Children of eight and over who already own common studded building bricks want to build a vehicle that moves and that they can steer from a phone. After-school clubs want the same set, because a pair of children can build it by hand in one lesson, take it apart and build something else. The product is a small tracked robot built from bricks, with its own rechargeable supply.

It runs on tables and smooth indoor floors. It steers by its two tracks and must turn on the spot under load. It also needs a clear "off" and a way to run without a phone. One output stays free for another motor or a light. Kit bricks set on or against the supply should draw power without a lead.

| Item | Target or limit |
|---|---|
| Yearly volume | 20,000 |
| Size ready to run, leads included | at most 90 wide, 85 long, 65 mm high |
| Mass | at most 100 g |
| Payload, as bricks on top | 50 g |
| Speed on a table | at least 0.1 m/s |
| Clearance under the body | at least 2 mm |
| Running time | 0.7 h |
| Supply | 3.7 V nominal, charged from 5 V USB |
| Leadless output | 0.5 A |
| Brick pressed on the supply's top, or on a terminal | 50 N |
| Wheel jammed or turned by hand | 40 mN m |
| Safety | EN 71 and EN IEC 62115; lead in metal under 90 ppm |
| Cost ex works | at most 15 euros |

It must mate with the brick system:
- studs 4.8 mm across on an 8 mm pitch
- plates 3.2 and bricks 9.6 mm high
- pin holes 4.9 mm, centred 5.8 mm above a beam's base
- cross axles 4.8 mm over arms 1.8 mm thick
- the kit's two-way plugs, 2.54 mm pitch, body 5.08 x 2.5 x 14 mm

## Design

**1. Two loads set the sizes: a turn on the spot and a child's thumb**

At the limits the robot weighs 150 g with payload, or 1.47 N. The layout below puts the wheels 48 mm apart lengthwise and the track centres 64.4 mm apart. With no wheels between the end ones, the weight rests at the ends of the tracks.
- Turning with a friction of 0.65 takes 0.65 x 1.47 N x 24 mm = 23 mN m.
- Each track must then pull 23 / 64.4 = 0.36 N. At the band's 9.75 mm radius that is 3.5 mN m per drive wheel.

The thumb is the harder case. 50 N on a front corner terminal puts about 31 N on the nearest drive wheel.

**2. Motors lengthwise, supply on top**

Each motor gets its own 2 x 4 stud brick, so that it can be reused.
- *End to end across the frame*, the motors could drive the wheels directly. Two 32 mm bricks, two beams and two wheels come to about 110 mm, against 90 allowed.
- *Across the frame, one at each end*, they would fit. But one track would be pulled from the front and the other from the rear, and each brick would block the opposite idler's through axle.
- *Side by side and lengthwise*, they fill four studs between the beams. This costs a right-angle gear pair on each side, and I accept that.

A supply behind the motors, with a through axle behind it, needs about 100 mm of length. On top of them it adds none. It is a 4 x 4 cube, 31.8 mm square.

The beams are eight studs long, with axles in the end holes, 48 mm apart. From drive axle to idler axle I need 8 mm for the gears, 31.8 for the motor and 3.7 for half the idler sleeve, 43.5 in all, so the next shorter spacing of 40 fails. A spacing of 56 would fit, at 81 mm long, but raises the turning torque by a sixth.

**3. Closing the height steps without a floor**

The motor bricks hang on half pins in the beams, which puts their outputs at axle height and their undersides 2.8 mm above the floor with the tracks at their free size, or about 3.5 mm once these are stretched over the wheels. A 3.2 mm floor plate would use up nearly all of that, so there is none.

The motors' tops stand 6.4 mm above the beams, exactly two plates. A 1 x 2 spacer on each beam and a 1 x 6 cross plate fill that step. The cube's front row stands on the cross plate and its other three rows on the motors.

**4. 100:1 inside a brick**

A flat-sided N20 motor gives 16,300 rpm and 0.7 mN m at stall. Three planetary stages with 9, 12 and 33 teeth give 4.67³ = 101.6, so the output turns at 160 rpm and the track runs at 0.16 m/s.
- *Two stages* give 21.8:1. Even without gear losses that is 15 mN m at stall, too little for steady turning after the losses below.
- *A plain spur train* puts the whole load on one tooth. At stall the last 9-tooth sun carries 46 / 4.67 = 9.9 mN m. Shared by three planets, that is 2.4 N a tooth, or about 17 MPa at 2.4 mm width. One mesh would see about 51 MPa, too much for moist nylon.

The first two stages carry less and are 1.2 mm wide. Acetal planets run on nylon suns, pins and ring, since unlike plastics wear less on each other.

Torque at each wheel:

| Step | mN m |
|---|---|
| Hub at stall, 0.7 x 101.6 x 0.65 | 46 |
| Hub, rated | 15 |
| After the bevel pair and greased bearing, x 0.82 | 12 |
| After the dry axle bearings, less 6 | 6 |
| Needed to turn | 3.5 |

Ball bearings would win back part of that 6, but the torque suffices without them. The cost limit decides for plain bearings throughout.

**5. A track that slips before anything breaks**

A toothed track would need a pitch that stretched rubber does not hold, and would pass every jam to the gears. I drive by friction instead. The natural-rubber loop is moulded 0.7 mm under the wheels' radius and stretches 2.9 %, or about 2.4 % once the bearing play is taken up.
- Tension is 50 N x 0.024 = 1.2 N in each run.
- At a friction of 0.65 the track slips at 2.4 N x 0.77 x 9.75 mm = 18 mN m. The stalled motor could give 46 x 0.82 - 6 = 32.

Inner teeth 1.5 mm high run in a 1.7 mm deep groove in each wheel and keep the loop on.

**6. Axles that carry the thumb**

A drive axle's support ends at the beam's counterbore, 9.1 mm from the wheel's middle. 31 N x 9.1 mm on a section modulus of about 7 mm³ gives 40 MPa. Acetal takes about 60 and slides well in ABS, so the axles are acetal. The four bevel gears are one acetal part. At 40 mN m their teeth carry 40 / 5.2 = 7.7 N, about 10 MPa.

**7. Fitting plugs over a motor in two bricks of height**

The can's top lies at 15.0 mm. Above it come 0.26 of air, the 2.54 header, a 0.4 board and a 1.0 roof: 19.2, exactly two bricks. A 0.8 mm board would foul the can. The roof backs the thin one. The case and base are clear polycarbonate, tough enough for snap catches.

**8. A supply that a child cannot open**

The cube holds a 200 mAh lithium pouch of 24 x 18 x 5.5 mm, with 1.2 mm below it to swell. Its board has three bridges, a charger and a three-position switch: radio, off, battery. Two metal posts and two sprung corner contacts repeat one output for neighbouring bricks, and magnets at those corners hold them.

That output also feeds the left track. If the battery setting fed it alone, the robot would circle, so the board must drive the right track's output as well, which isn't in the model yet. The two bevel pairs are mirror images and the leads are wired alike, so the right output needs the opposite polarity for both tracks to run the same way.

Screws would leave the cell and magnets within reach of a screwdriver. I weld the base on by ultrasound, so it is a clear grade of the shell's own ABS. The price is that the cell cannot be replaced. That stays open: from February 2027 EU Regulation 2023/1542 asks for portable batteries that the user can replace. For sale there the closure must change to one that common tools open, with the magnets still shut in.

**Making at 20,000 a year**
- Plastic pieces: injection moulded, with 0.6° of draft on the outside of beams, plates, motor case and cube. Left and right are alike, so one mould serves both sides.
- Beam, motor case and cube shell: slides for the side holes. Wheels: split jaws for the groove.
- Tracks: rubber pressed in a mould parted along the middle of the cleats.
- Posts: turned brass C260, nickel plated, from bar certified under 90 ppm lead. The alloy's ordinary limit is higher.
- Corner contacts: stamped phosphor bronze. Foam pads: die cut. Circuit boards: FR4, etched and reflowed.
- Bought: motors, cell, headers, plugs, switch, USB and cell sockets, magnets, screws.

**Leads**
- Two twin leads rise from the cube's outer sockets, arch over it and enter the motors' rear ports. The middle socket stays free.
- Inside each motor brick, two wires lie in a loop, so the motor can lie beside the case while its board is staked.

**Assembly**
1. Stack cap, hub, planets and carriers, pins up and greased. Put the ring over them and close it with the motor and pinion.
2. Stake the wired port board in the case, lay the gear motor in and snap the base on. Add the motor axle and bevel gear.
3. Glue the light pipe and, on its foam pad, the cell into the shell. Swing in the finished board, press in the posts, screw the board to them, plug in the cell and weld on the base with its magnets.
4. Build each side: beam, pins, drive axle with gear, wheel, motor brick, spacer.
5. Join the sides with the cross plate and cube, then fit the idlers and sleeve, the tracks and the leads.

For service, the frame, running gear and motor bricks come apart by hand. A motor base comes off once its four catches are pressed in through the case's windows.

**Check against the brief**

| Target | Verdict |
|---|---|
| Size | met: 78.4 wide, 73 long with tracks stretched, about 58 high over the leads |
| Mass | met by estimate: 76 g |
| Payload, turning on the spot | met by calculation: 3.5 of 6 mN m |
| Speed | met by calculation: 0.16 m/s free, about 0.12 in a loaded turn |
| Clearance | met: about 3.5 mm with tracks stretched |
| Running time | to be tested: 0.7 h allows 0.29 A on average |
| Supply and charging | met: one 3.7 V cell, charged at 0.2 A from the USB socket's 5 V |
| Off, spare output | spare met: the middle socket is free. Off: the switch's middle position cuts the motors' supply, but the shell still needs a mark for it |
| Running without a phone | open until the board's battery setting drives the right track too |
| Steering from a phone | to be tested with the radio controller and its software |
| Built by hand in one lesson | to be tested with pairs of children |
| Leadless output, 0.5 A | to be tested at the contacts |
| 50 N from above | to be tested: the axle holds by calculation at 40 MPa, the cube's roof is estimated to sag 0.3 mm, and the half pins are not worked out |
| 40 mN m at a wheel | to be tested: the gears hold by calculation, but the ring gear's grip on the motor is not worked out |
| Brick system | met in size; grip to be tested |
| Safety standards | to be tested; the bought header pins' brass also needs a certificate for lead under 90 ppm |
| Volume and cost | moulds suit 20,000; cost not worked out. Plain bearings, shared moulds and a stock motor serve it |

Trade-offs I accept:
- There is no tensioner. A loop 0.7 % too long slips at about 13 mN m.
- Dry axle bearings take half of the rated torque that reaches them.
- The lead plugs have no key. One put in backwards reverses its track.
- The headers clear the reducer by only 0.16 mm at nominal size. The tolerances of roof, board and solder must be added up before the moulds are cut.
- The same 50 N on a beam's last stud, outside the supply, would put about 41 N on the nearest wheel. That is 53 MPa in its axle, close to the limit.

design.py (build123d, millimetres) builds the pieces and their assembly, and ends with product, the parts list, where each made piece names the folder of its shop programs. Its other words: bodies: what moves as one, the first standing still; joins: how the copies of a body hold; joints: a tree, each at 0 in the pose drawn; couples: gears, screws, belts and cables; rolls: how it runs on the floor; cables: drawn only; order: each copy with the way it comes from, and how far; show: about six seconds of the product at work; along: threaded on before the wire is fixed; yearly: how many are made in a year; spec: the ratings, loads, sizes and flows of such a product; drives: what moves each axis; tools: tool points with their payload. Part 1 of 2:

FILE: design.py
"""Brick-built tracked robot: a radio battery cube on two planetary motor bricks, between two beams and two rubber tracks."""
import math

from build123d import *

# ---- Studded brick system: all faces that mate with common bricks, pins and cross axles
PITCH = 8
PLATE = 3.2
BRICK = 3 * PLATE
JOINT = 0.2  # between neighbouring bricks
SOCKET = 4.8  # room for a stud between walls, tubes and pins
GRIP = 0.02  # interference of studs and of the tips of cross axles, for a hand's force; brick moulds hold 0.01
STUD_D = SOCKET + GRIP
STUD_H = 1.7
STUD_BORE, CLEAR_STUD_BORE = 3.0, 2.8
PIN_BORE = 3.2
STUD_EDGE = 0.2
DIMPLE_D, DIMPLE_H = 2.6, 1.6  # cores out a closed stud from below
TUBE_D = PITCH * math.sqrt(2) - SOCKET
HOLE_D, HOLE_Z = 4.9, 5.8  # beam hole
COUNTERBORE_D, COUNTERBORE_H = 6.2, 0.8
AXLE_D, AXLE_ARM, AXLE_ROOT = 4.8, 1.8, 0.3
CROSS_BORE_D = AXLE_D - GRIP
CROSS_PLAY = 0.04  # beside the arms of an axle, and over its tips where a bore only guides it
LEAD_IN = 0.3
ROOF = 1.1
WALL = 1.2
DRAFT = 0.6
SLOPE = math.tan(math.radians(DRAFT))
PLAY = 0.2  # between moulded pieces that pass each other
FLOAT = 0.1  # in seats and bearings

# ---- Frame
BEAM_STUDS, CROSS_STUDS, SPACER_STUDS = 8, 6, 2
BEAM_SLEEVE_D = 6.8  # round each hole, inside the beam
PIN_D, PIN_COLLAR_D, PIN_COLLAR_H = 4.8, 6.0, 0.8
PIN_BARB_D, PIN_BARB_LAND, PIN_BARB_W = 5.5, 0.05, 2.4  # sloped on both sides: about 20 N in and out
PIN_SLOT_W, PIN_SLOT_L = 1.6, 6.4

# ---- Running gear
WHEEL_D, WHEEL_W = 18, 14
GROOVE_D, GROOVE_TOP, GROOVE_FLOOR = 14.6, 4.6, 3.4
DISH_D, DISH_Z = 15, 10.2
LIP_D, LIP_H = 16.2, 0.7
RECESS_D, RECESS_Z = 8.2, 6.8
DISH_HOLES, DISH_HOLE_D, DISH_HOLE_H, DISH_HOLE_CIRCLE = 6, 2.0, 0.9, 11.6
WHEEL_HUB_D, WHEEL_HUB_OUT = 7.2, 1.1
HOLLOW_STEP_Z, HOLLOW_STEP_D, HOLLOW_Z = 3.6, 12.4, 5.6
WHEEL_GRIP_L = 4  # of the cross bore, at its outer end: about 28 N on and off
SPOKES, SPOKE_RIB, SPOKE_GAP, SPOKE_Z = 6, 1.1, 1.0, 0.4
TRACK_W, BAND = 13.6, 1.5
# The loop is moulded this much under the wheels' radius, in rubber of 45 Shore A (50 N for a strain of 1). That stretches it by 2.9 %,
# or 2.4 % once the bearings' play is taken up: 1.2 N of tension and 18 mN m before it slips, or 13 mN m if it is 0.7 % too long.
TRACK_STRETCH = 0.7
CLEATS, CLEAT_H = 20, 2
CLEAT_FOOT_L, CLEAT_TOP_L, CLEAT_FOOT_W, CLEAT_TOP_W = 5.8, 4.8, 11.2, 7.5
CLEAT_PHASE = 2  # first cleat of the upper run, from the middle
GUIDE_H, GUIDE_L, GUIDE_W, GUIDE_TAPER = 1.5, 3.2, 3.8, 15
BEVEL_TEETH, BEVEL_MODULE, BEVEL_PRESSURE, BEVEL_BACKLASH = 12, 1, 20, 0.2
BEVEL_D, BEVEL_H = 12.6, 4
BEVEL_HUB_D, BEVEL_HUB_H, BEVEL_DISC = 8.4, 0.7, 0.8  # the boss takes the teeth's thrust to the beam or the gearbox cap
BEVEL_TURN = 180 / BEVEL_TEETH  # half a tooth
MOTOR_AXLE_STUDS, DRIVE_AXLE_STUDS, IDLER_AXLE_STUDS = 2, 3, 4
AXLE_HEAD_D, AXLE_HEAD_H = 6, 0.8
SLEEVE_D, SLEEVE_STUDS = 7.4, 2
SLEEVE_WEB, SLEEVE_LEAD = 2.4, 3.8
FLUTE_D, FLUTE_DEPTH = 4, 0.6

# ---- Motor brick: z = 0 under its base, the output toward -y
CASE_STUDS = (2, 4)
CASE_H = 2 * BRICK
CASE_ROOF = 1.0
BASE_POCKET, BASE_H = 1.8, 2.8
MOTOR_Z = PLATE + HOLE_Z
RIB = 1.1
SEAM_LIP_H, SEAM_PLAY = 0.8, 0.05  # the step that locates a base
CATCH_YS, CATCH_W, CATCH_Z, CATCH_H, CATCH_BARB = (-8, 8), 2.6, 4.1, 1.1, 0.4  # the base snaps into windows of the case
TONGUE_W = 11
CRADLE_YS, CRADLE_T, CRADLE_TOP = (4, 11.5), 2, 8.7
GUIDE_RIB_YS = (9, 12.5)  # beside the rear plug
END_STOP_W, END_STOP_TOP = 6, 4.3
CAN_D, CAN_FLATS, CAN_L, CAP_L = 12, 10, 15, 1.2  # N20 motor
CAN_BOSS_D, CAN_BOSS_H, CAP_BOSS_D, CAP_BOSS_H = 4, 0.6, 5, 1
SHAFT_D, SHAFT_FLAT, SHAFT_GRIP = 1, 0.8, 0.01
TAG_W, TAG_T, TAG_L, TAG_R = 1.5, 0.3, 1.5, 3.7
MOTOR_FACE_Y = -2.3
MODULE, PRESSURE, BACKLASH = 0.3, 25, 0.05  # reducer teeth
SUN_TEETH, PLANET_TEETH = 9, 12
RING_TEETH = SUN_TEETH + 2 * PLANET_TEETH
ADDENDUM, DEDENDUM, RING_ADDENDUM = 0.9, 1.15, 0.75  # in modules
TOOTH_LEAD, TOOTH_LEAD_H = 0.3, 0.15  # chamfer of the teeth that slide into mesh
GEAR_WS = (1.2, 1.2, 2.4)  # face width of each stage from the motor on; at stall the last sun's teeth bear 17 MPa, its planets' pins 20
STAGES, PLANETS = len(GEAR_WS), 3
STAGE_RATIO = 1 + RING_TEETH / SUN_TEETH
ORBIT = MODULE * (SUN_TEETH + PLANET_TEETH) / 2
CARRIER_D, CARRIER_T, GEAR_FLOAT = 9.2, 0.8, 0.05
PLANET_BORE, PLANET_PLAY, PLANET_PIN_EDGE = 1.5, 0.05, 0.15  # the pin holds a planet closer than its backlash does; gear moulds hold 0.02
PLANET_MOUTH_D, PIP_ROOM_D, PIP_ROOM_H = 2.7, 2.2, 0.3  # hollows in which the gates' pips run free
RING_D, RING_FLOOR, RING_MOUTH_D, RING_DRAFT = 12.2, 0.8, 10.6, 0.9
JAW_L, JAW_W, JAW_GRIP = 1.6, 4.6, 0.08  # grip the motor's flats
FLANGE_D, FLANGE_T, FLANGE_FLAT, HUB_D = 8.7, 0.9, 0.3, 7  # the flat is for the gate
BUSH_D = 8.8
BUSH_DISC, BUSH_SKIRT, BUSH_SKIRT_WALL, BUSH_GRIP = 0.9, 0.7, 0.8, 0.05
PORT_BOARD_W, PORT_BOARD_YS = 12.8, (-9.2, 8.4)
PORT_BOARD_T = 0.4  # thin laminate, backed by the roof, so that its headers and their plugs clear the reducer
PEG_D, PEG_HOLE, PEG_PLACES = 1.4, 1.6, [(-4.4, 6.5), (4.4, 6.5)]
PEG_HEAD_D, PEG_HEAD_H = 2.6, 0.5  # staked hot
MOTOR_PAD_PLACES = [(-4.9, 3.8), (4.9, 3.8)]
SIDE_PORT_YS = (0, -6.4)  # at -x and +x: staggered, so that each header has the brick's whole width
PIN_SETBACK = 1.5  # from the case's outside to the tips of the pins

# ---- Two-way connectors of 2.54 pitch
HEADER_PITCH, HEADER_PIN, HEADER_SEAT, HEADER_HOLE = 2.54, 0.64, 0.6, 1.0
HEADER_BAR, HEADER_OUT, HEADER_TAIL = 2.5, 6, 2.2
ANGLED_KNEE, ANGLED_FOOT = 0.6, 1.6  # surface-mount tails behind the bar
ANGLED_H = HEADER_PITCH  # the bar is square, and the pins lie at half its height
PLUG_W, PLUG_T, PLUG_L = 2 * HEADER_PITCH, 2.5, 14
PLUG_MOUTH, PLUG_MOUTH_L = 1.8, 1.5
LATCH_W, LATCH_L, LATCH_Z, LATCH_DEPTH = 1.4, 4.5, 7, 0.3
PORT_W, PORT_H = PLUG_W + PLAY, PLUG_T + PLAY
CORE_D, WIRE_D = 1.4, 0.6

# ---- Battery cube: z = 0 under its base, the posts toward -y
CUBE_STUDS = 4
CUBE_H = 2 * BRICK
CUBE_EDGE = 0.6
CUBE_ROOF = 1.5  # sags 0.3 when a brick is pressed on
WELD_LEAD, WELD_RIDGE_W, WELD_RIDGE_H = 0.3, 0.35, 0.35  # energy director on the base, and the chamfer of the shell that its melt fills
LEDGE_Z, LEDGE_R, LEDGE_EDGE, TOWER_R = 13, 4.4, 0.4, 1.0  # the two corner recesses
WELL_PITCH, WELL_Y = 3.7, -11.3
WELL_BLOCK_Y = -7.7
MARK_L, MARK_W, MARK_DEPTH = 3.6, 0.8, 0.25  # polarity of the posts in battery mode
WINDOW_BACK, WINDOW_TOP, WINDOW_LAND = 2, 5.9, 0.3  # for the corner contacts
PIPE_Y, PIPE_TIP_D = -6.2, 2.2
PIPE_D, PIPE_FOOT_Z = 2.7, 9.2
PIPE_BOSS_D, PIPE_SEAT = 4, 1.9
BOARD_Z, BOARD_T = 7, 1.0
BOARD_W, BOARD_YS, BOARD_R, NOTCH_R = 29, (-14.3, 13.6), 2.3, 0.5
BOARD_TOP = BOARD_Z + BOARD_T
BOARD_RIB_Y, BOARD_RIB_W = 10, 1.4
POST_RIB_AT, POST_RIB_FROM = 1.9, 1.5  # from a post's axis, along the wall and toward it
PILLAR_D, PILLAR_PLACES = 2.2, [(-12.7, 7), (12.7, 7), (-6, -10.4), (6, -10.4)]
USB_Y, USB_W, USB_H, USB_L, USB_CORNER = -1.7, 7.5, 2.5, 5.2, 0.9  # micro-B socket
USB_MOUTH_W, USB_MOUTH_H, USB_MOUTH_L = 6.9, 1.85, 3.6
USB_TONGUE_W, USB_TONGUE_T = 5, 0.6
USB_FACE_X = 14.5
USB_LIP, USB_LIP_L, USB_OVERHANG, USB_NOTCH_W = 0.25, 0.5, 0.7, 9  # its flared mouth hangs over the board's edge
USB_OPENING_W, USB_OPENING_H, USB_FLARE = 8, 3, 0.7
LAMP_Y, LAMP_Z, LAMP_D, LAMP_FLARE = 7, 10.2, 1.4, 0.4  # window of the charge light
PANE_X, PANE_T, PANE_W, PANE_TOP = 14, 1.0, 2.4, 11.4  # a blade of the clear base shuts that window against pins
SWITCH_L, SWITCH_H, SWITCH_DEEP, SWITCH_Y = 10.6, 2.5, 4.5, 12.2  # its body stands against the wall and shuts the window
LEVER_W, LEVER_H, LEVER_OUT, LEVER_STEP = 2, 1.2, 1.2, 2
LEVER_RIDGES, LEVER_GROOVE = 3, 0.25
SWITCH_PINS, SWITCH_PIN, SWITCH_HOLE = (-3, -1, 1, 3), (0.6, 0.4), 0.9
SWITCH_LEGS, SWITCH_LEG, SWITCH_LEG_HOLE, SWITCH_TAIL = (-5.1, 5.1), (0.3, 1.1), 1.3, 2.2
SWITCH_WINDOW_W, SWITCH_WINDOW_H, SWITCH_FLARE, SWITCH_FLARE_L = 8.2, 1.7, 1.2, 0.9
POST_D, POST_BEAD_D, POST_BEAD_H, POST_COLLAR_H, POST_EDGE = 5, 5.5, 0.7, 0.3, 0.3
POST_KNURL_D, POST_KNURL_L, POST_KNURL_GRIP, POST_NECK_D = 4.4, 2.4, 0.06, 3.2
POST_THREAD, POST_THREAD_PITCH, POST_THREAD_L, POST_CORE_D, POST_CORE_L = 1.6, 0.35, 4, 1.25, 5.2  # M1.6
SCREW_L, SCREW_HOLE, SCREW_HEAD_D, SCREW_HEAD_H, SCREW_RECESS = 4, 1.8, 3.2, 1.3, (1.7, 0.4, 0.8)  # ISO 7045
CONTACT_T, CONTACT_H, CONTACT_BEND = 0.3, 2.9, 0.6
CONTACT_PROUD = 0.2  # beyond the cube's faces: on the stud grid a neighbour's contact pushes it back by half of that
CONTACT_SPREAD, CONTACT_ARM_END, CONTACT_ARM_H = 3.5, 2.1, 1.0  # its two spring arms, from the post's axis across and along the diagonal
CONTACT_TAB_W, CONTACT_TAB_H, CONTACT_HOLE = 0.7, 5.7, 1.0
LIP_GAP = 5.4  # the base's lip keeps so far from a post's axis, clear of the arms
MAGNET_D, MAGNET_H, MAGNET_SHIFT, POCKET_WALL = 4, 2.5, 0.45, 0.9
CELL_L, CELL_W, CELL_T, CELL_X, CELL_Y = 24, 18, 5.5, -1.3, 5  # pouch 551823, with 0.5 of room round it and 1.2 below
CELL_BOARD_L, CELL_BOARD_W, CELL_BOARD_T = 3, 16, 3.4
CELL_ROOM, CELL_RIB_X, CELL_RIB_Z = 0.5, 6, 13
PAD_L, PAD_W, PAD_T, PAD_R = 14, 10, 0.5, 1.5  # holds the cell by its middle, so that the roof doesn't bend it
CUSHION_L, CUSHION_W = CELL_L - CELL_BOARD_L, CELL_W  # keeps the pouch off the switch and the charging socket
SOUND_HOLE_D, SOUND_HOLE_PLACES = 1.2, [(-8, 4), (0, 4)]  # between the tubes of the base
CELL_SOCKET_AT, CELL_SOCKET = (-5, -4.7), (4.3, 5.4, 1.4)  # JST ACH, under the board
CELL_PLUG, CELL_PLUG_KEY, CELL_PLUG_PITCH, CELL_BLADE = (3.6, 4.2, 1.1), 0.6, 1.2, (1.0, 0.2, 0.8)
LEAD_NOTCH_W, LEAD_NOTCH_X = 4, -12.4  # way of the cell's lead round the board


def span(studs):
    return studs * PITCH - JOINT


def row(count):
    """Centres of a row of studs."""
    return [(i - (count - 1) / 2) * PITCH for i in range(count)]


# ---- Places that follow from the sizes
SIDES = (-1, 1)
AXLE_Z = WHEEL_D / 2 - TRACK_STRETCH + BAND + CLEAT_H
AXLE_Y = row(BEAM_STUDS - 1)[-1]
BEAM_X = row(CROSS_STUDS)[-1]
BEAM_Z = AXLE_Z - HOLE_Z
WHEEL_X = BEAM_X + span(1) / 2 + PLAY + WHEEL_HUB_OUT
MOTOR_X = PITCH
CASE_W, CASE_L = (span(n) for n in CASE_STUDS)
CASE_Z = AXLE_Z - MOTOR_Z
GEAR_ZS = [RING_FLOOR + GEAR_FLOAT + sum(wide + CARRIER_T + 2 * GEAR_FLOAT for wide in GEAR_WS[:stage]) for stage in range(STAGES)]
CARRIER_ZS = [z + wide + GEAR_FLOAT for z, wide in zip(GEAR_ZS, GEAR_WS)]
PINION_Z = RING_FLOOR - GEAR_FLOAT
FLANGE_Z = CARRIER_ZS[-1]
BUSH_Z = FLANGE_Z + FLANGE_T + FLOAT
RING_L = BUSH_Z + BUSH_DISC
HUB_END = CASE_L / 2 + MOTOR_FACE_Y
THRUST_Y = MOTOR_FACE_Y - RING_L - RIB / 2 - SEAM_PLAY
PORT_BOARD_Z = CASE_H - CASE_ROOF - PORT_BOARD_T
PORT_Z = PORT_BOARD_Z - ANGLED_H / 2
SIDE_HEADER_X, REAR_HEADER_Y = (size / 2 - PIN_SETBACK - HEADER_OUT for size in (CASE_W, CASE_L))
PORT_HEADERS = [((0, REAR_HEADER_Y), 90), ((SIDE_HEADER_X, SIDE_PORT_YS[0]), 0), ((-SIDE_HEADER_X, SIDE_PORT_YS[1]), 180)]
CUBE_W = span(CUBE_STUDS)
CUBE_R = span(1) / 2
CUBE_AT = (0, -PITCH, CASE_Z + CASE_H)
POST_X = row(CUBE_STUDS)[-1]
POST_PLACES = [(side * POST_X, -POST_X) for side in SIDES]
WELL_PLACES = [(i * WELL_PITCH, WELL_Y) for i in (-1, 0, 1)]
MAGNET_PLACES = [(side * (POST_X + MAGNET_SHIFT), -POST_X - MAGNET_SHIFT) for side in SIDES]
CONTACT_TURNS = (-135, -45)
CONTACT_R = CUBE_R + CONTACT_PROUD
CONTACT_KNEE = CONTACT_R * math.sqrt(2) - CONTACT_SPREAD
CONTACT_ARM_ROOT = CONTACT_KNEE - CONTACT_BEND - CONTACT_T
CONTACT_TAB = (CONTACT_TAB_W / 2 - CONTACT_ARM_END, CONTACT_SPREAD - CONTACT_T / 2)
TAB_PLACES = [tuple((Location(place, turn) * Pos(CONTACT_TAB[0], side * CONTACT_TAB[1])).position)[:2] for place, turn in zip(POST_PLACES, CONTACT_TURNS) for side in SIDES]
CEILING_Z = CUBE_H - CUBE_ROOF
UP = (Align.CENTER, Align.CENTER, Align.MIN)
DOWN = (Align.CENTER, Align.CENTER, Align.MAX)


# ---- Shared features
def stud(bore=0):
    with BuildPart() as part:
        Cylinder(STUD_D / 2, STUD_H, align=UP)
        fillet(part.edges().sort_by(Axis.Z)[-1], STUD_EDGE)
        if bore:
            Cylinder(bore / 2, STUD_H, align=UP, mode=Mode.SUBTRACT)
    return part.part


def cross(across, arm):
    """Section of a cross axle or of its bore."""
    with BuildSketch() as section:
        Rectangle(2 * across, arm)
        Rectangle(arm, 2 * across)
        fillet(section.vertices().sort_by_distance((0, 0, 0))[:4], AXLE_ROOT)
        Circle(across / 2, mode=Mode.INTERSECT)
    return section.sketch


def cross_bore(length, through=True, lead=LEAD_IN, eased=0):
    """Grips a cross axle by the tips of its arms only, and not at all below the height eased; the mouths are chamfered. Its blind end lies at z = 0."""
    arm = AXLE_ARM + CROSS_PLAY
    grip, guide, mouth = cross(CROSS_BORE_D, arm), cross(AXLE_D + CROSS_PLAY, arm), cross(CROSS_BORE_D + LEAD_IN, arm + LEAD_IN)
    with BuildPart() as bore:
        extrude(grip, length)
        if eased:
            extrude(guide, eased)
        loft([Pos(Z=length - lead) * grip, Pos(Z=length) * mouth], ruled=True)
        if through:
            loft([mouth, Pos(Z=LEAD_IN) * (guide if eased else grip)], ruled=True)
    return bore.part


def polar(radius, angle):
    return radius * math.cos(angle), radius * math.sin(angle)


def toothed(teeth, flank, root, rounded=False):
    """A wheel's outline from one flank, given as (radius, half angle of the tooth) from its foot to its tip; rounded: each root is one arc."""
    step, (foot, wide), (tip, narrow) = 2 * math.pi / teeth, flank[0], flank[-1]
    with BuildSketch() as outline:
        with BuildLine():
            for at in (i * step for i in range(teeth)):
                Spline([polar(r, at - half) for r, half in flank])
                RadiusArc(polar(tip, at - narrow), polar(tip, at + narrow), -tip)
                Spline([polar(r, at + half) for r, half in flank[::-1]])
                if foot > root and rounded:
                    ThreePointArc(polar(foot, at + wide), polar(root, at + step / 2), polar(foot, at + step - wide))
                    continue
                if foot > root:
                    Line(polar(foot, at + wide), polar(root, at + wide))
                    Line(polar(root, at + step - wide), polar(foot, at + step - wide))
                RadiusArc(polar(root, at + wide), polar(root, at + step - wide), -root)
        make_face()
    return outline.sketch


def spur(teeth, addendum=ADDENDUM, dedendum=DEDENDUM, thinner=BACKLASH / 2):
    """Involute teeth of the reducer, one of them on +x."""
    pitch = MODULE * teeth / 2
    base, tip, root = pitch * math.cos(math.radians(PRESSURE)), pitch + addendum * MODULE, pitch - dedendum * MODULE
    involute = lambda r: math.sqrt((r / base) ** 2 - 1) - math.acos(base / r)
    half = (math.pi * MODULE / 2 - thinner) / (2 * pitch) + involute(pitch)
    foot = max(base, root)
    return toothed(teeth, [(r, half - involute(r)) for r in (foot + (tip - foot) * i / 4 for i in range(5))], root, rounded=True)


def spur_gear(teeth, wide, both_ends=False):
    """Stands on z = 0; the teeth are chamfered at the top, or at both ends."""
    outline, tip, over = spur(teeth), MODULE * (teeth / 2 + ADDENDUM), 2
    inner, outer, high = tip - TOOTH_LEAD, tip + (over - 1) * TOOTH_LEAD, over * TOOTH_LEAD_H
    with BuildPart() as gear:
        extrude(outline, wide)
        with BuildSketch(Plane.XZ):
            Polygon((inner, wide), (outer, wide - high), (outer, wide), align=None)
            if both_ends:
                Polygon((inner, 0), (outer, 0), (outer, high), align=None)
        revolve(axis=Axis.Z, mode=Mode.SUBTRACT)
    return gear.part


def bevel_section(distance):
    """Spherical involute teeth of a mitre gear, cut square to the axis at this distance from the apex."""
    cone, reach = math.pi / 4, BEVEL_MODULE * BEVEL_TEETH / math.sqrt(2)
    base = math.asin(math.sin(cone) * math.cos(math.radians(BEVEL_PRESSURE)))
    tip, root = cone + math.atan(BEVEL_MODULE / reach), cone - math.atan(1.25 * BEVEL_MODULE / reach)
    involute = lambda a: math.acos(min(1, math.cos(a) / math.cos(base))) / math.sin(base) - math.acos(min(1, math.tan(base) / math.tan(a)))
    half = (math.pi - BEVEL_BACKLASH / BEVEL_MODULE) / (2 * BEVEL_TEETH) + involute(cone)
    flank = [(distance * math.tan(a), half - involute(a)) for a in (base + (tip - base) * i / 4 for i in range(5))]
    return toothed(BEVEL_TEETH, flank, distance * math.tan(root))


# ---- Frame
def plate(studs):
    """A plate one stud wide, along y."""
    boss = stud()
    with BuildPart() as part:
        with BuildSketch():
            Rectangle(span(1), span(studs))
        extrude(amount=PLATE, taper=DRAFT)
        with BuildSketch():  # underside: walls and pins grip the studs below
            Rectangle(SOCKET, (studs - 1) * PITCH + SOCKET)
            with Locations([(0, y) for y in row(studs - 1)]):
                Circle((PITCH - SOCKET) / 2, mode=Mode.SUBTRACT)
        extrude(amount=PLATE - ROOF, mode=Mode.SUBTRACT)
        with Locations([(0, y, PLATE) for y in row(studs)]):
            add(boss)
        with Locations([(0, y, PLATE - ROOF) for y in row(studs)]):
            Cone(DIMPLE_D / 2, DIMPLE_D / 2 - STUD_EDGE, DIMPLE_H, align=UP, mode=Mode.SUBTRACT)
    return part.part


def make_cross_plate():
    return plate(CROSS_STUDS)


def make_spacer_plate():
    return plate(SPACER_STUDS)


def beam_room():
    """The hollow of a side beam, between the sleeves of its holes."""
    holes, r, rise = row(BEAM_STUDS - 1), BEAM_SLEEVE_D / 2, BRICK - HOLE_Z
    with BuildPart() as room:
        with BuildSketch():
            Rectangle(SOCKET, (BEAM_STUDS - 1) * PITCH + SOCKET)
        extrude(amount=BRICK - ROOF, taper=DRAFT)
        with BuildSketch(Plane.YZ):
            with Locations([(y, HOLE_Z) for y in holes]):
                Circle(r)
                Polygon((-r, 0), (r, 0), (r + rise * SLOPE, rise), (-r - rise * SLOPE, rise), align=None)
        extrude(amount=PITCH / 2, both=True, mode=Mode.SUBTRACT)
        with Locations([(0, y) for y in holes]):
            Cone((PITCH - SOCKET) / 2, (PITCH - SOCKET) / 2 + HOLE_Z * SLOPE, HOLE_Z, align=UP, mode=Mode.SUBTRACT)
    return room.part


def make_side_beam():
    room, boss = beam_room(), stud(STUD_BORE)
    with BuildPart() as beam:
        with BuildSketch():
            Rectangle(span(1), span(BEAM_STUDS))
        extrude(amount=BRICK, taper=DRAFT)
        add(room, mode=Mode.SUBTRACT)
        with Locations([(0, y, BRICK) for y in row(BEAM_STUDS)]):
            add(boss)
        for side in SIDES:
            with Locations([Location((side * span(1) / 2, y, HOLE_Z), (0, side * 90, 0)) for y in row(BEAM_STUDS - 1)]):
                CounterBoreHole(HOLE_D / 2, COUNTERBORE_D / 2, COUNTERBORE_H, span(1) / 2)
    return beam.part


def make_half_pin():
    """z = 0 is the beam's inner face: the stud points to -z, the split end snaps into the far counterbore."""
    end = span(1)
    foot = end - COUNTERBORE_H - (HOLE_D - PIN_D) / 2
    crest = foot + (PIN_BARB_D - PIN_D) / 2
    with BuildPart() as pin:
        with BuildSketch(Plane.XZ):
            Polygon((PIN_BORE / 2, -STUD_H), (STUD_D / 2 - STUD_EDGE, -STUD_H), (STUD_D / 2, STUD_EDGE - STUD_H), (STUD_D / 2, 0),
                    (PIN_COLLAR_D / 2, 0), (PIN_COLLAR_D / 2, PIN_COLLAR_H), (PIN_D / 2, PIN_COLLAR_H), (PIN_D / 2, end), (PIN_BORE / 2, end), align=None)
        revolve(axis=Axis.Z)
        with BuildPart():
            with BuildSketch(Plane.XZ):
                Polygon((PIN_BORE / 2, foot), (PIN_D / 2, foot), (PIN_BARB_D / 2, crest), (PIN_BARB_D / 2, crest + PIN_BARB_LAND), (PIN_D / 2, end), (PIN_BORE / 2, end), align=None)
            revolve(axis=Axis.Z)
            Box(PIN_BARB_W, PITCH, end, align=UP, mode=Mode.INTERSECT)
        with BuildSketch(Plane.YZ):
            with Locations((0, end)):
                SlotOverall(2 * PIN_SLOT_L, PIN_SLOT_W, rotation=90)
        extrude(amount=PITCH, both=True, mode=Mode.SUBTRACT)
    return pin.part


# ---- Running gear
def wheel():
    """Rim, dish, hub and spokes; z = 0 is the rim's inner face."""
    r, hub, dish, middle, edge = WHEEL_D / 2, WHEEL_HUB_D / 2, DISH_D / 2, WHEEL_W / 2, LEAD_IN
    lean = 2 * SLOPE
    with BuildPart() as part:
        with BuildSketch(Plane.XZ):
            Polygon((0, -WHEEL_HUB_OUT), (hub, -WHEEL_HUB_OUT), (hub + lean * HOLLOW_Z, HOLLOW_Z), (HOLLOW_STEP_D / 2, HOLLOW_Z), (dish, HOLLOW_STEP_Z),
                    (dish + lean * HOLLOW_STEP_Z, 0), (r - edge, 0), (r, edge), (r, WHEEL_W - edge), (r - edge, WHEEL_W), (LIP_D / 2, WHEEL_W),
                    (LIP_D / 2 - edge, WHEEL_W - LIP_H), (dish + lean * (WHEEL_W - DISH_Z), WHEEL_W - LIP_H), (dish, DISH_Z),
                    (RECESS_D / 2 + lean * (DISH_Z - RECESS_Z), DISH_Z), (RECESS_D / 2, RECESS_Z), (0, RECESS_Z), align=None)
        revolve(axis=Axis.Z)
        with BuildSketch(Plane.XY.offset(HOLLOW_Z)):  # each spoke is a pair of ribs
            with PolarLocations((hub + dish) / 2, SPOKES):
                with GridLocations(0, SPOKE_RIB + SPOKE_GAP, 1, 2):
                    Rectangle(dish - hub + SPOKE_RIB, SPOKE_RIB)
        extrude(amount=SPOKE_Z - HOLLOW_Z, taper=DRAFT)
        with BuildSketch(Plane.XZ):  # groove for the track's guide teeth
            Polygon((GROOVE_D / 2, middle - GROOVE_FLOOR / 2), (r, middle - GROOVE_TOP / 2), (r, middle + GROOVE_TOP / 2), (GROOVE_D / 2, middle + GROOVE_FLOOR / 2), align=None)
        revolve(axis=Axis.Z, mode=Mode.SUBTRACT)
        with Locations((0, 0, DISH_Z)):
            with PolarLocations(DISH_HOLE_CIRCLE / 2, DISH_HOLES, 30):
                Hole(DISH_HOLE_D / 2, DISH_HOLE_H)
    return part.part


def make_drive_wheel():
    length = WHEEL_HUB_OUT + RECESS_Z
    blank, bore = wheel(), cross_bore(length, eased=length - LEAD_IN - WHEEL_GRIP_L)
    with BuildPart() as part:
        add(blank)
        with Locations((0, 0, -WHEEL_HUB_OUT)):
            add(bore, mode=Mode.SUBTRACT)
    return part.part


def make_idler_wheel():
    blank = wheel()
    with BuildPart() as part:
        add(blank)
        Hole(HOLE_D / 2)
        chamfer(part.edges().filter_by(GeomType.CIRCLE).filter_by(lambda e: abs(e.radius - HOLE_D / 2) < 1e-3), STUD_EDGE)
    return part.part


def make_track():
    """The loop lies in the xy plane with its upper run at +y, at its free length. It is moulded as an oval, not as a round ring"""
    inner = WHEEL_D / 2 - TRACK_STRETCH
    outer = inner + BAND
    run, bend = 2 * AXLE_Y, math.pi * outer
    places = []
    for i in range(CLEATS):
        half, along = divmod((run / 2 + CLEAT_PHASE + i * 2 * (run + bend) / CLEATS), run + bend)
        turn = -math.degrees(max(along - run, 0) / outer)
        places.append(Rot(Z=180 * half) * Pos(min(along, run) - run / 2, 0) * Rot(Z=turn))
    flank = (CLEAT_FOOT_L - CLEAT_TOP_L) / 2 / CLEAT_H
    with BuildPart() as track:
        for z, r in ((-CLEAT_FOOT_W / 2, outer), (-CLEAT_TOP_W / 2, outer + CLEAT_H), (CLEAT_TOP_W / 2, outer + CLEAT_H), (CLEAT_FOOT_W / 2, outer)):
            with BuildSketch(Plane.XY.offset(z)):
                SlotCenterToCenter(run, 2 * r)
        loft(ruled=True)  # the bevelled ridge that the cleats are cut from
        with BuildSketch():
            with Locations(places):
                foot, top = CLEAT_FOOT_L / 2 + flank * BAND, CLEAT_TOP_L / 2 - flank * BAND
                Polygon((-foot, inner), (foot, inner), (top, outer + CLEAT_H + BAND), (-top, outer + CLEAT_H + BAND), align=None)
        extrude(amount=TRACK_W / 2, both=True, mode=Mode.INTERSECT)
        with BuildSketch():
            SlotCenterToCenter(run, 2 * outer)
        extrude(amount=TRACK_W / 2, both=True)
        with BuildSketch():
            SlotCenterToCenter(run, 2 * inner)
        extrude(amount=TRACK_W / 2, both=True, mode=Mode.SUBTRACT)
        with BuildSketch(*[place * Plane.XZ.offset(-inner - BAND / 3) for place in places]):
            Rectangle(GUIDE_L, GUIDE_W)
        extrude(amount=GUIDE_H + BAND / 3, taper=GUIDE_TAPER)
    return track.part


def make_bevel_gear():
    """Its back lies at z = 0 and its apex one stud pitch above."""
    foot = BEVEL_HUB_H + BEVEL_DISC / 2
    sections, bore = [Pos(Z=z) * bevel_section(PITCH - z) for z in (foot, BEVEL_H)], cross_bore(BEVEL_H)
    with BuildPart() as gear:
        loft(sections, ruled=True)
        Cylinder(BEVEL_D / 2, BEVEL_H, align=UP, mode=Mode.INTERSECT)
        with Locations((0, 0, BEVEL_HUB_H)):
            Cylinder(BEVEL_D / 2, BEVEL_DISC, align=UP)
        Cylinder(BEVEL_HUB_D / 2, BEVEL_HUB_H, align=UP)
        add(bore, mode=Mode.SUBTRACT)
    return gear.part


def axle(studs, head=False):
    """A cross axle from x = 0 along +x."""
    section, length = cross(AXLE_D + 1, AXLE_ARM), span(studs)
    with BuildPart() as part:
        with BuildSketch(Plane.YZ):
            Circle(AXLE_D / 2)
        extrude(amount=length)
        chamfer(part.edges().filter_by(GeomType.CIRCLE), AXLE_ARM / 4)
        extrude(Plane.YZ * section, length, mode=Mode.INTERSECT)
        if head:
            with BuildSketch(Plane.YZ.offset(length)):
                Circle(AXLE_HEAD_D / 2)
            extrude(amount=-AXLE_HEAD_H)
    return part.part


def make_motor_axle():
    return axle(MOTOR_AXLE_STUDS)


def make_drive_axle():
    return axle(DRIVE_AXLE_STUDS)


def make_idler_axle():
    return axle(IDLER_AXLE_STUDS, head=True)


def make_axle_sleeve():
    half = span(SLEEVE_STUDS) / 2
    bore = cross_bore(half - SLEEVE_WEB / 2, through=False, lead=SLEEVE_LEAD)
    with BuildPart() as sleeve:
        Cone(SLEEVE_D / 2, SLEEVE_D / 2 - half * SLOPE, half, align=UP)
        with PolarLocations((SLEEVE_D + FLUTE_D) / 2 - FLUTE_DEPTH, 4, 45):
            Cone(FLUTE_D / 2, FLUTE_D / 2 + half * SLOPE, half, align=UP, mode=Mode.SUBTRACT)
        with Locations((0, 0, SLEEVE_WEB / 2)):
            add(bore, mode=Mode.SUBTRACT)
        mirror(about=Plane.XY)
    return sleeve.part


# ---- Motor brick
def can_section(flats=CAN_FLATS):
    with BuildSketch() as section:
        Circle(CAN_D / 2)
        Rectangle(flats, 2 * CAN_D, mode=Mode.INTERSECT)
    return section.sketch


def case_room():
    with BuildPart() as room:
        with BuildSketch(Plane.XY.offset(BASE_H)):
            Rectangle(CASE_W - 2 * WALL, CASE_L - 2 * WALL)
        extrude(amount=CASE_H - CASE_ROOF - BASE_H, taper=DRAFT)
    return room.part


def case_body():
    with BuildPart() as body:
        with BuildSketch(Plane.XY.offset(BASE_H)):
            Rectangle(CASE_W, CASE_L)
        extrude(amount=CASE_H - BASE_H, taper=DRAFT)
    return body.part


def case_notch():
    """The opening in the front wall: the base's tongue below, the upper half of the gearbox cap's seat above."""
    with BuildPart() as notch:
        with BuildSketch(Plane.XZ.offset(CASE_L / 2)):
            wider = (MOTOR_Z - BASE_H) * SLOPE
            Polygon((-TONGUE_W / 2 - wider, BASE_H), (TONGUE_W / 2 + wider, BASE_H), (TONGUE_W / 2, MOTOR_Z), (-TONGUE_W / 2, MOTOR_Z), align=None)
            with Locations((0, MOTOR_Z)):
                Circle((BUSH_D + SEAM_PLAY) / 2)
        extrude(amount=-2 * WALL)
    return notch.part


def make_motor_case():
    body, room, notch, boss, seat = case_body(), case_room(), case_notch(), stud(CLEAR_STUD_BORE), can_section(CAN_FLATS + FLOAT)
    roof = CASE_H - CASE_ROOF
    with BuildPart() as case:
        add(body)
        add([room, notch], mode=Mode.SUBTRACT)
        with BuildPart():  # wall in front of the reducer
            with BuildSketch(Plane.XY.offset(MOTOR_Z)):
                with Locations((0, THRUST_Y)):
                    Rectangle(CASE_W - 2 * WALL, RIB)
            extrude(amount=roof - MOTOR_Z, taper=-DRAFT)
            with Locations(Location((0, THRUST_Y, MOTOR_Z), (90, 0, 0))):
                Cylinder((BUSH_D + FLOAT) / 2, 2 * RIB, mode=Mode.SUBTRACT)
        with BuildPart():  # two ribs that guide the rear plug and hold the motor down
            with BuildSketch(Plane.XY.offset(roof)):
                with Locations([(side * (PORT_W + RIB) / 2, sum(GUIDE_RIB_YS) / 2) for side in SIDES]):
                    Rectangle(RIB, GUIDE_RIB_YS[1] - GUIDE_RIB_YS[0])
            extrude(amount=MOTOR_Z - roof, taper=DRAFT)
            extrude(Pos(Z=MOTOR_Z + SEAM_PLAY) * Plane.XZ.location * seat, CASE_L / 2, both=True, mode=Mode.SUBTRACT)
        with Locations([(x, y, roof) for x, y in PEG_PLACES]):  # pegs for the port board
            Cylinder(PEG_D / 2, PORT_BOARD_T, align=DOWN)
            with Locations((0, 0, -PORT_BOARD_T)):
                Cylinder(PEG_HEAD_D / 2, PEG_HEAD_H, align=DOWN)
        with Locations([(x, y, CASE_H) for x in row(CASE_STUDS[0]) for y in row(CASE_STUDS[1])]):
            add(boss)
        walls = [(Plane.YZ.offset(side * (CASE_W - WALL) / 2), row(CASE_STUDS[1] - 1), port, CATCH_YS) for side, port in zip(SIDES, SIDE_PORT_YS)]
        for plane, holes, port, catches in walls + [(Plane.XZ.offset(-(CASE_L - WALL) / 2), [0], 0, ())]:  # stud holes and a lead port in both sides and the rear
            with BuildSketch(plane):
                with Locations([(at, MOTOR_Z) for at in holes]):
                    Circle(SOCKET / 2)
                with Locations((port, PORT_Z)):
                    Rectangle(PORT_W, PORT_H)
                for at in catches:
                    with Locations((at, CATCH_Z + CATCH_H / 2)):
                        Rectangle(CATCH_W + 2 * PLAY, CATCH_H + 2 * SEAM_PLAY)
            extrude(amount=WALL, both=True, mode=Mode.SUBTRACT)
    return case.part


def underside(across, along, corner=0, ribs=False):
    """The pocket of a base, with the tubes that grip studs against its walls."""
    size = [(n - 1) * PITCH + SOCKET for n in (across, along)]
    tubes = [(x, y) for x in row(across - 1) for y in row(along - 1)]
    with BuildSketch() as pocket:
        RectangleRounded(*size, corner) if corner else Rectangle(*size)
        if ribs:
            with PolarLocations(size[0] / 2, 4):
                with GridLocations(0, PITCH, 1, across - 1):
                    Rectangle(PITCH, RIB, mode=Mode.SUBTRACT)
        with Locations(tubes):
            Circle(TUBE_D / 2, mode=Mode.SUBTRACT)
            Circle(TUBE_D / 2 - RIB)
    return pocket.sketch


def make_motor_base():
    pocket, seat = underside(*CASE_STUDS), can_section(CAN_FLATS + FLOAT)
    inside_w, inside_l = CASE_W - 2 * (WALL + SEAM_PLAY), CASE_L - 2 * (WALL + SEAM_PLAY)
    rib_w = inside_w - RIB
    with BuildPart() as base:
        Box(CASE_W, CASE_L, BASE_H, align=UP)
        extrude(pocket, BASE_POCKET, mode=Mode.SUBTRACT)
        with BuildSketch(Plane.XY.offset(BASE_H)):
            Rectangle(inside_w, inside_l)
            Rectangle(inside_w - 2 * RIB, inside_l - 2 * RIB, mode=Mode.SUBTRACT)
        extrude(amount=SEAM_LIP_H)
        with BuildSketch(*[Plane.XZ.offset(-y) for y in CATCH_YS]):
            edge, top = inside_w / 2, CATCH_Z + CATCH_H
            Polygon((edge - RIB, BASE_H), (edge, BASE_H), (edge, CATCH_Z), (edge + CATCH_BARB, CATCH_Z), (edge + CATCH_BARB, CATCH_Z + STUD_EDGE), (edge - FLOAT, top), (edge - RIB, top), align=None)
            mirror(about=Plane.YZ)
        extrude(amount=CATCH_W / 2, both=True)
        for y, wide, thick, bore in (((WALL - CASE_L) / 2, TONGUE_W, WALL, BUSH_D + SEAM_PLAY), (THRUST_Y, rib_w, RIB + 2 * SEAM_PLAY, BUSH_D + FLOAT)):
            with BuildPart():  # lower halves of the gearbox cap's two seats
                with BuildSketch(Plane.XY.offset(BASE_H)):
                    with Locations((0, y)):
                        Rectangle(wide, thick)
                extrude(amount=MOTOR_Z - BASE_H - SEAM_PLAY, taper=DRAFT)
                with Locations(Location((0, y, MOTOR_Z), (90, 0, 0))):
                    Cylinder(bore / 2, 2 * thick, mode=Mode.SUBTRACT)
        with BuildPart():  # cradles that take the stall torque from the motor's flats
            with BuildSketch(Plane.XY.offset(BASE_H)):
                with Locations([(0, y) for y in CRADLE_YS]):
                    Rectangle(inside_w - FLOAT, CRADLE_T)
            extrude(amount=CRADLE_TOP - BASE_H, taper=DRAFT)
            extrude(Pos(Z=MOTOR_Z) * Plane.XZ.location * seat, CASE_L / 2, both=True, mode=Mode.SUBTRACT)
        with Locations((0, MOTOR_FACE_Y + CAN_L + PLAY, BASE_H)):
            Box(END_STOP_W, WALL, END_STOP_TOP - BASE_H, align=(Align.CENTER, Align.MIN, Align.MIN))
    return base.part


def make_motor_can():
    """Like the motor's cap and shaft and the ring gear it has z = 0 at the motor's face and +z toward the output."""
    section = can_section()
    with BuildPart() as can:
        extrude(section, CAP_L - CAN_L)
        fillet(can.faces().sort_by(Axis.Z)[-1].edges(), LEAD_IN)
        Cylinder(CAN_BOSS_D / 2, CAN_BOSS_H, align=UP)
        Hole((SHAFT_D + SEAM_PLAY) / 2)
    return can.part


def make_motor_cap():
    section = can_section()
    with BuildPart() as cap:
        extrude(Pos(Z=-CAN_L) * section, CAP_L)
        with Locations((0, 0, -CAN_L)):
            Cylinder(CAP_BOSS_D / 2, CAP_BOSS_H, align=DOWN)
            with GridLocations(0, 2 * TAG_R, 1, 2):
                Box(TAG_W, TAG_T, TAG_L, align=DOWN)
        Hole((SHAFT_D + SEAM_PLAY) / 2)
    return cap.part


def make_motor_shaft():
    with BuildPart() as shaft:
        with Locations((0, 0, -CAN_L)):
            Cylinder(SHAFT_D / 2, CAN_L + PINION_Z + GEAR_WS[0], align=UP)
        chamfer(shaft.edges().filter_by(GeomType.CIRCLE), FLOAT)
        with Locations((SHAFT_FLAT - SHAFT_D / 2, 0, CAN_BOSS_H + FLOAT)):
            Box(SHAFT_D, SHAFT_D, 2 * GEAR_WS[0], align=(Align.MIN, Align.CENTER, Align.MIN), mode=Mode.SUBTRACT)
    return shaft.part


def make_ring_gear():
    gaps = spur(RING_TEETH, DEDENDUM, RING_ADDENDUM, -BACKLASH / 2)
    tip, mouth, floor, end = MODULE * (RING_TEETH / 2 - RING_ADDENDUM), RING_MOUTH_D / 2, (CAN_BOSS_D + SEAM_PLAY) / 2, BUSH_Z - BUSH_SKIRT
    jaw = (CAN_FLATS - JAW_GRIP) / 2
    with BuildPart() as ring:
        with BuildSketch():
            Circle(RING_D / 2)
            Rectangle(RING_D, JAW_W, mode=Mode.INTERSECT)
        extrude(amount=-JAW_L)
        with BuildSketch(Plane.XZ):
            Polygon((jaw, 0), (-jaw, 0), (-jaw, LEAD_IN - JAW_L), (-jaw - LEAD_IN, -JAW_L), (jaw + LEAD_IN, -JAW_L), (jaw, LEAD_IN - JAW_L), align=None)
        extrude(amount=JAW_W, both=True, mode=Mode.SUBTRACT)
        Cone(RING_D / 2, RING_D / 2 - RING_L * math.tan(math.radians(RING_DRAFT)), RING_L, align=UP)
        extrude(Pos(Z=RING_FLOOR) * Rot(Z=180 / RING_TEETH) * gaps, RING_L, mode=Mode.SUBTRACT)
        with BuildSketch(Plane.XZ):  # seat of the motor's boss, lead-in of the teeth, seat of the cap
            Polygon((0, 0), (floor, 0), (floor, end - 2 * LEAD_IN), (tip - LEAD_IN, end - 2 * LEAD_IN), (tip + LEAD_IN, end), (mouth, end), (mouth + (RING_L - end) * SLOPE, RING_L), (0, RING_L), align=None)
        revolve(axis=Axis.Z, mode=Mode.SUBTRACT)
    return ring.part


def make_gearbox_cap():
    """Shuts the greased reducer and is the output hub's bearing; z = 0 is its thrust face, and its bore has the hub's taper."""
    length, rim = HUB_END - BUSH_Z, (RING_MOUTH_D + BUSH_GRIP) / 2
    bore, skirt, sleeve, edge = (HUB_D + FLOAT) / 2, RING_MOUTH_D / 2 - BUSH_SKIRT_WALL, BUSH_D / 2, STUD_EDGE
    wide = bore + length * SLOPE
    with BuildPart() as cap:
        with BuildSketch(Plane.XZ):
            Polygon((wide + edge, 0), (skirt, 0), (skirt, -BUSH_SKIRT), (rim - edge, -BUSH_SKIRT), (rim + edge * SLOPE, edge - BUSH_SKIRT), (rim + (BUSH_SKIRT + BUSH_DISC) * SLOPE, BUSH_DISC),
                    (sleeve + (length - BUSH_DISC) * SLOPE, BUSH_DISC), (sleeve, length), (bore, length), (wide - edge * SLOPE, edge), align=None)
        revolve(axis=Axis.Z)
    return cap.part


def make_pinion():
    blank, bore = spur_gear(SUN_TEETH, GEAR_WS[0]), (SHAFT_D - SHAFT_GRIP) / 2
    with BuildPart() as pinion:
        add(blank)
        with BuildSketch():
            Circle(bore)
            with Locations((SHAFT_FLAT - (SHAFT_D + SHAFT_GRIP) / 2, 0)):
                Rectangle(SHAFT_D, SHAFT_D, align=(Align.MIN, Align.CENTER), mode=Mode.SUBTRACT)
        extrude(amount=GEAR_WS[0], mode=Mode.SUBTRACT)
        Cone(bore + FLOAT, bore + FLOAT - LEAD_IN - GEAR_FLOAT, LEAD_IN + GEAR_FLOAT, align=UP, mode=Mode.SUBTRACT)
    return pinion.part


def planet(stage):
    """The funnel at the top leads the pin in and hides the gate."""
    wide = GEAR_WS[stage]
    blank = spur_gear(PLANET_TEETH, wide, both_ends=True)
    with BuildPart() as part:
        add(blank)
        with Locations((0, 0, wide)):
            Hole(PLANET_BORE / 2)
            Cone(PLANET_BORE / 2, PLANET_MOUTH_D / 2, PIP_ROOM_H, align=DOWN, mode=Mode.SUBTRACT)
    return part.part


def make_planet():
    return planet(0)


def make_output_planet():
    return planet(STAGES - 1)


def pin_plate(d, thick, stage):
    """A plate on z = 0 with the three pins of that stage below it, and room in its middle for the gate of the sun that runs there."""
    r, length, edge = (PLANET_BORE - PLANET_PLAY) / 2, GEAR_WS[stage] - GEAR_FLOAT, PLANET_PIN_EDGE
    with BuildPart() as pin:
        with BuildSketch(Plane.XZ):
            Polygon((0, 0), (0, -length), (r - edge, -length), (r, edge - length), (r, -edge), (r + edge, 0), align=None)
        revolve(axis=Axis.Z)
    with BuildPart() as part:
        Cylinder(d / 2, thick, align=UP)
        with PolarLocations(ORBIT, PLANETS):
            add(pin.part)
        Cone(PIP_ROOM_D / 2, PIP_ROOM_D / 2 - FLOAT, PIP_ROOM_H, align=UP, mode=Mode.SUBTRACT)
    return part.part


def carrier(stage):
    """Carries the planets of one stage and the sun of the next."""
    disc, sun = pin_plate(CARRIER_D, CARRIER_T, stage), spur_gear(SUN_TEETH, GEAR_FLOAT + GEAR_WS[stage + 1])
    with BuildPart() as part:
        add(disc)
        with Locations((0, 0, CARRIER_T)):
            add(sun)
    return part.part


def make_carrier():
    return carrier(0)


def make_second_carrier():
    return carrier(1)


def make_output_hub():
    """The last carrier, with a socket for a cross axle."""
    length = HUB_END - FLANGE_Z - FLANGE_T
    flange, socket = pin_plate(FLANGE_D, FLANGE_T, STAGES - 1), cross_bore(length, through=False)
    with BuildPart() as hub:
        add(flange)
        with Locations((FLANGE_FLAT - FLANGE_D / 2, 0)):
            Box(FLANGE_D, FLANGE_D, FLANGE_T, align=(Align.MAX, Align.CENTER, Align.MIN), mode=Mode.SUBTRACT)
        with Locations((0, 0, FLANGE_T)):
            Cone(HUB_D / 2 + length * SLOPE, HUB_D / 2, length, align=UP)
        chamfer(hub.edges().sort_by(Axis.Z)[-1], STUD_EDGE)
        with Locations(Location((0, 0, FLANGE_T), BEVEL_TURN)):
            add(socket, mode=Mode.SUBTRACT)
    return hub.part


def header_pins(place, angle):
    (x, y), turn = place, math.radians(angle + 90)
    return [(x + dx, y + dy) for dx, dy in (polar(side * HEADER_PITCH / 2, turn) for side in SIDES)]


def port_board_plan():
    front, rear = PORT_BOARD_YS
    with BuildSketch() as plan:
        with Locations((0, (front + rear) / 2)):
            Rectangle(PORT_BOARD_W, rear - front)
    return plan.sketch


def make_port_board():
    """All its parts are surface-mounted on top; it is fitted face down, with its bare back against the roof."""
    plan = port_board_plan()
    with BuildPart() as board:
        extrude(plan, PORT_BOARD_T)
        with Locations(PEG_PLACES):
            Hole(PEG_HOLE / 2)
    return board.part


def make_angled_header_pins():
    """Stands on z = 0; the pins point to +x, and x = 0 is the face of the bar."""
    low, knee = (ANGLED_H - HEADER_PIN) / 2, -HEADER_BAR - ANGLED_KNEE
    heel, back, toe = knee + HEADER_PIN / 2, knee - HEADER_PIN / 2, knee - ANGLED_FOOT
    with BuildPart() as pins:
        with BuildSketch(*[Plane.XZ.offset(side * HEADER_PITCH / 2) for side in SIDES]):
            Polygon((toe, 0), (heel, 0), (heel, low), (HEADER_OUT, low), (HEADER_OUT, low + HEADER_PIN), (back, low + HEADER_PIN), (back, HEADER_PIN), (toe, HEADER_PIN), align=None)
        extrude(amount=HEADER_PIN / 2, both=True)
    return pins.part


def make_angled_header_bar():
    with BuildPart() as bar:
        with BuildSketch(Plane.YZ):
            with Locations((0, ANGLED_H / 2)):
                Rectangle(2 * HEADER_PITCH, ANGLED_H)
                with GridLocations(HEADER_PITCH, 0, 2, 1):
                    Rectangle(HEADER_SEAT, HEADER_SEAT, mode=Mode.SUBTRACT)
        extrude(amount=-HEADER_BAR)
    return bar.part


# ---- Battery cube
def ledges(grow=0):
    """Plan of the two corner recesses."""
    with BuildSketch() as plan:
        with Locations([(x + math.copysign(PITCH / 2, x), y - PITCH / 2) for x, y in POST_PLACES]):
            RectangleRounded(PITCH + 2 * (LEDGE_R + grow), PITCH + 2 * (LEDGE_R + grow), LEDGE_R + grow)
    return plan.sketch


def shell_body():
    recesses = ledges()
    with BuildPart() as body:
        with BuildSketch(Plane.XY.offset(BASE_H)):
            RectangleRounded(CUBE_W, CUBE_W, CUBE_R)
        extrude(amount=CUBE_H - BASE_H, taper=DRAFT)
        extrude(Pos(Z=LEDGE_Z) * recesses, CUBE_H - LEDGE_Z, taper=-DRAFT, mode=Mode.SUBTRACT)
        upright = body.edges().filter_by(lambda e: e.geom_type == GeomType.LINE and abs(e.center().Z - (LEDGE_Z + CUBE_H) / 2) < 1e-3)
        fillet(upright.filter_by(lambda e: max(abs(e.center().X), abs(e.center().Y)) > CUBE_W / 2 - WALL), TOWER_R)
        fillet(body.faces().sort_by(Axis.Z)[-1].edges(), CUBE_EDGE)
        corners = body.edges().filter_by(GeomType.CIRCLE).filter_by_position(Axis.Z, LEDGE_Z, LEDGE_Z).sort_by(Axis.Y)[:2]
        fillet(corners, LEDGE_EDGE)
    return body.part

def shell_room():
    recesses = ledges(WALL)
    with BuildPart() as room:
        with BuildSketch(Plane.XY.offset(BASE_H)):
            RectangleRounded(CUBE_W - 2 * WALL, CUBE_W - 2 * WALL, CUBE_R - WALL)
        extrude(amount=CEILING_Z - BASE_H, taper=DRAFT)
        with BuildSketch(Plane.XY.offset(BASE_H)):  # lead-in for the base's lip
            RectangleRounded(CUBE_W - 2 * (WALL - WELD_LEAD), CUBE_W - 2 * (WALL - WELD_LEAD), CUBE_R - WALL + WELD_LEAD)
        extrude(amount=2 * WELD_LEAD, taper=45)
        extrude(Pos(Z=LEDGE_Z - WALL) * recesses, CUBE_H - LEDGE_Z, taper=-DRAFT, mode=Mode.SUBTRACT)
        with BuildSketch(Plane.XY.offset(LEDGE_Z - WALL)):  # the block that guides the plugs
            with Locations((0, WELL_BLOCK_Y)):
                Rectangle(2 * POST_X, 2 * PITCH, align=(Align.CENTER, Align.MAX))
        extrude(amount=CUBE_H - LEDGE_Z, taper=-DRAFT, mode=Mode.SUBTRACT)
    return room.part


def contact_windows():
    """Their jambs are splayed inside, along the contacts' arms."""
    land, far = CUBE_R - WINDOW_LAND, PITCH
    splay = land + WINDOW_BACK
    with BuildSketch() as window:
        Polygon((far, -far), (far, WINDOW_BACK), (land, WINDOW_BACK), (splay / 2 - WALL / 2, splay / 2 + WALL / 2),
                (-splay / 2 - WALL / 2, WALL / 2 - splay / 2), (-WINDOW_BACK, -land), (-WINDOW_BACK, -far), align=None)
    with BuildPart() as windows:
        with BuildSketch(Plane.XY.offset(BASE_H)):
            with Locations([Location(place, turn + 45) for place, turn in zip(POST_PLACES, CONTACT_TURNS)]):
                add(window.sketch)
        extrude(amount=WINDOW_TOP - BASE_H, taper=DRAFT)
    return windows.part


def usb_section(wide, high, corner):
    """Micro-B: the two lower corners are cut off."""
    with BuildSketch() as section:
        Rectangle(wide, high)
        chamfer(section.vertices().group_by(Axis.Y)[0], corner)
        fillet(section.vertices(), LEAD_IN)
    return section.sketch


def make_cube_shell():
    body, room, windows, boss = shell_body(), shell_room(), contact_windows(), stud()
    usb = [usb_section(USB_OPENING_W + 2 * f, USB_OPENING_H + 2 * f, USB_CORNER + f / 2) for f in (0, USB_FLARE)]
    studs = [(x, y) for x in row(CUBE_STUDS) for y in row(CUBE_STUDS)[1:]]
    outside, inside = CUBE_W / 2, CUBE_W / 2 - WALL - LEAD_IN
    with BuildPart() as shell:
        add(body)
        add([room, windows], mode=Mode.SUBTRACT)
        with Locations([(x, y, CUBE_H) for x, y in studs]):
            add(boss)
        with Locations([(x, y, CEILING_Z) for x, y in studs]):
            Cone(DIMPLE_D / 2, DIMPLE_D / 2 - STUD_EDGE, DIMPLE_H, align=UP, mode=Mode.SUBTRACT)
        with BuildSketch(Plane.XY.offset(CUBE_H + STUD_H)):
            with Locations([(x, y + PITCH) for x, y in POST_PLACES]):
                Rectangle(MARK_L, MARK_W)
            with Locations((POST_X, PITCH - POST_X)):
                Rectangle(MARK_W, MARK_L)
        extrude(amount=-MARK_DEPTH, mode=Mode.SUBTRACT)
        with BuildSketch(Plane.XY.offset(LEDGE_Z - WALL)):  # wells of outputs A, B and C
            with Locations(WELL_PLACES):
                Rectangle(PORT_H, PORT_W)
        extrude(amount=CUBE_H - LEDGE_Z + WALL, taper=-DRAFT, mode=Mode.SUBTRACT)
        with Locations([(x, y, LEDGE_Z) for x, y in POST_PLACES]):
            Hole((POST_KNURL_D - POST_KNURL_GRIP) / 2, WALL)
        with Locations((0, PIPE_Y, CEILING_Z)):
            Cylinder(PIPE_BOSS_D / 2, PIPE_SEAT - CUBE_ROOF, align=DOWN)
        with Locations((0, PIPE_Y, CUBE_H)):
            Hole(PIPE_TIP_D / 2, PIPE_SEAT)
        with BuildSketch(Plane.XY.offset(BOARD_TOP)):  # ribs that hold the board down
            with Locations([(side * (outside - WALL), BOARD_RIB_Y) for side in SIDES]):
                Rectangle(BOARD_RIB_W, RIB)
        extrude(amount=CEILING_Z - BOARD_TOP, taper=-DRAFT)
        with BuildSketch(Plane.XY.offset(BOARD_TOP)):  # two beside each post, against which its screw draws the board
            reach = CUBE_R - WALL / 2 - POST_RIB_FROM
            out = POST_X + POST_RIB_FROM + reach / 2
            with Locations([(side * (POST_X - POST_RIB_AT), -out) for side in SIDES]):
                Rectangle(RIB, reach)
            with Locations([(side * out, POST_RIB_AT - POST_X) for side in SIDES]):
                Rectangle(reach, RIB)
        extrude(amount=LEDGE_Z - WALL - BOARD_TOP, taper=-DRAFT)
        with BuildSketch(Plane.XY.offset(CELL_RIB_Z)):  # and two that brace the roof and keep the cell off the light pipe
            with Locations([(side * CELL_RIB_X, CELL_Y - CELL_W / 2 - CELL_ROOM) for side in SIDES]):
                Rectangle(RIB, CELL_Y - CELL_W / 2 - WELL_BLOCK_Y - LEAD_IN, align=(Align.CENTER, Align.MAX))
        extrude(amount=CEILING_Z - CELL_RIB_Z, taper=-DRAFT)
        at = lambda x: Plane.YZ.offset(x).location * Pos(USB_Y, BOARD_TOP + USB_H / 2)
        loft([at(inside) * usb[0], at(outside - USB_FLARE) * usb[0], at(outside) * usb[1]], ruled=True, mode=Mode.SUBTRACT)
        with Locations(Location((outside, LAMP_Y, LAMP_Z), (0, 90, 0))):
            CounterSinkHole(LAMP_D / 2, LAMP_D / 2 + LAMP_FLARE, outside - inside, 90)
        for y, flare in ((inside, 0), (outside - SWITCH_FLARE_L, 0), (outside, SWITCH_FLARE)):
            with BuildSketch(Plane.XZ.offset(-y)):
                with Locations((0, BOARD_TOP + SWITCH_H / 2)):
                    RectangleRounded(SWITCH_WINDOW_W + 2 * flare, SWITCH_WINDOW_H + 2 * flare, CUBE_EDGE)
        loft(ruled=True, mode=Mode.SUBTRACT)
    return shell.part


def weld_ring(centre, wide, high):
    """A ridge with a sharp crest round the base's land, centre from the outside; it stops at the contacts' windows."""
    plan = lambda inset: (CUBE_W - 2 * inset, CUBE_W - 2 * inset, CUBE_R - inset)
    with BuildPart() as ring:
        for side, mode in ((-1, Mode.ADD), (1, Mode.SUBTRACT)):
            for z, half in ((BASE_H, wide / 2), (BASE_H + high, SEAM_PLAY / 2)):
                with BuildSketch(Plane.XY.offset(z)):
                    RectangleRounded(*plan(centre + side * half))
            loft(ruled=True, mode=mode)
        with Locations([(x, y, BASE_H) for x, y in POST_PLACES]):
            Box(2 * LIP_GAP, 2 * LIP_GAP, high, align=UP, mode=Mode.SUBTRACT)
    return ring.part
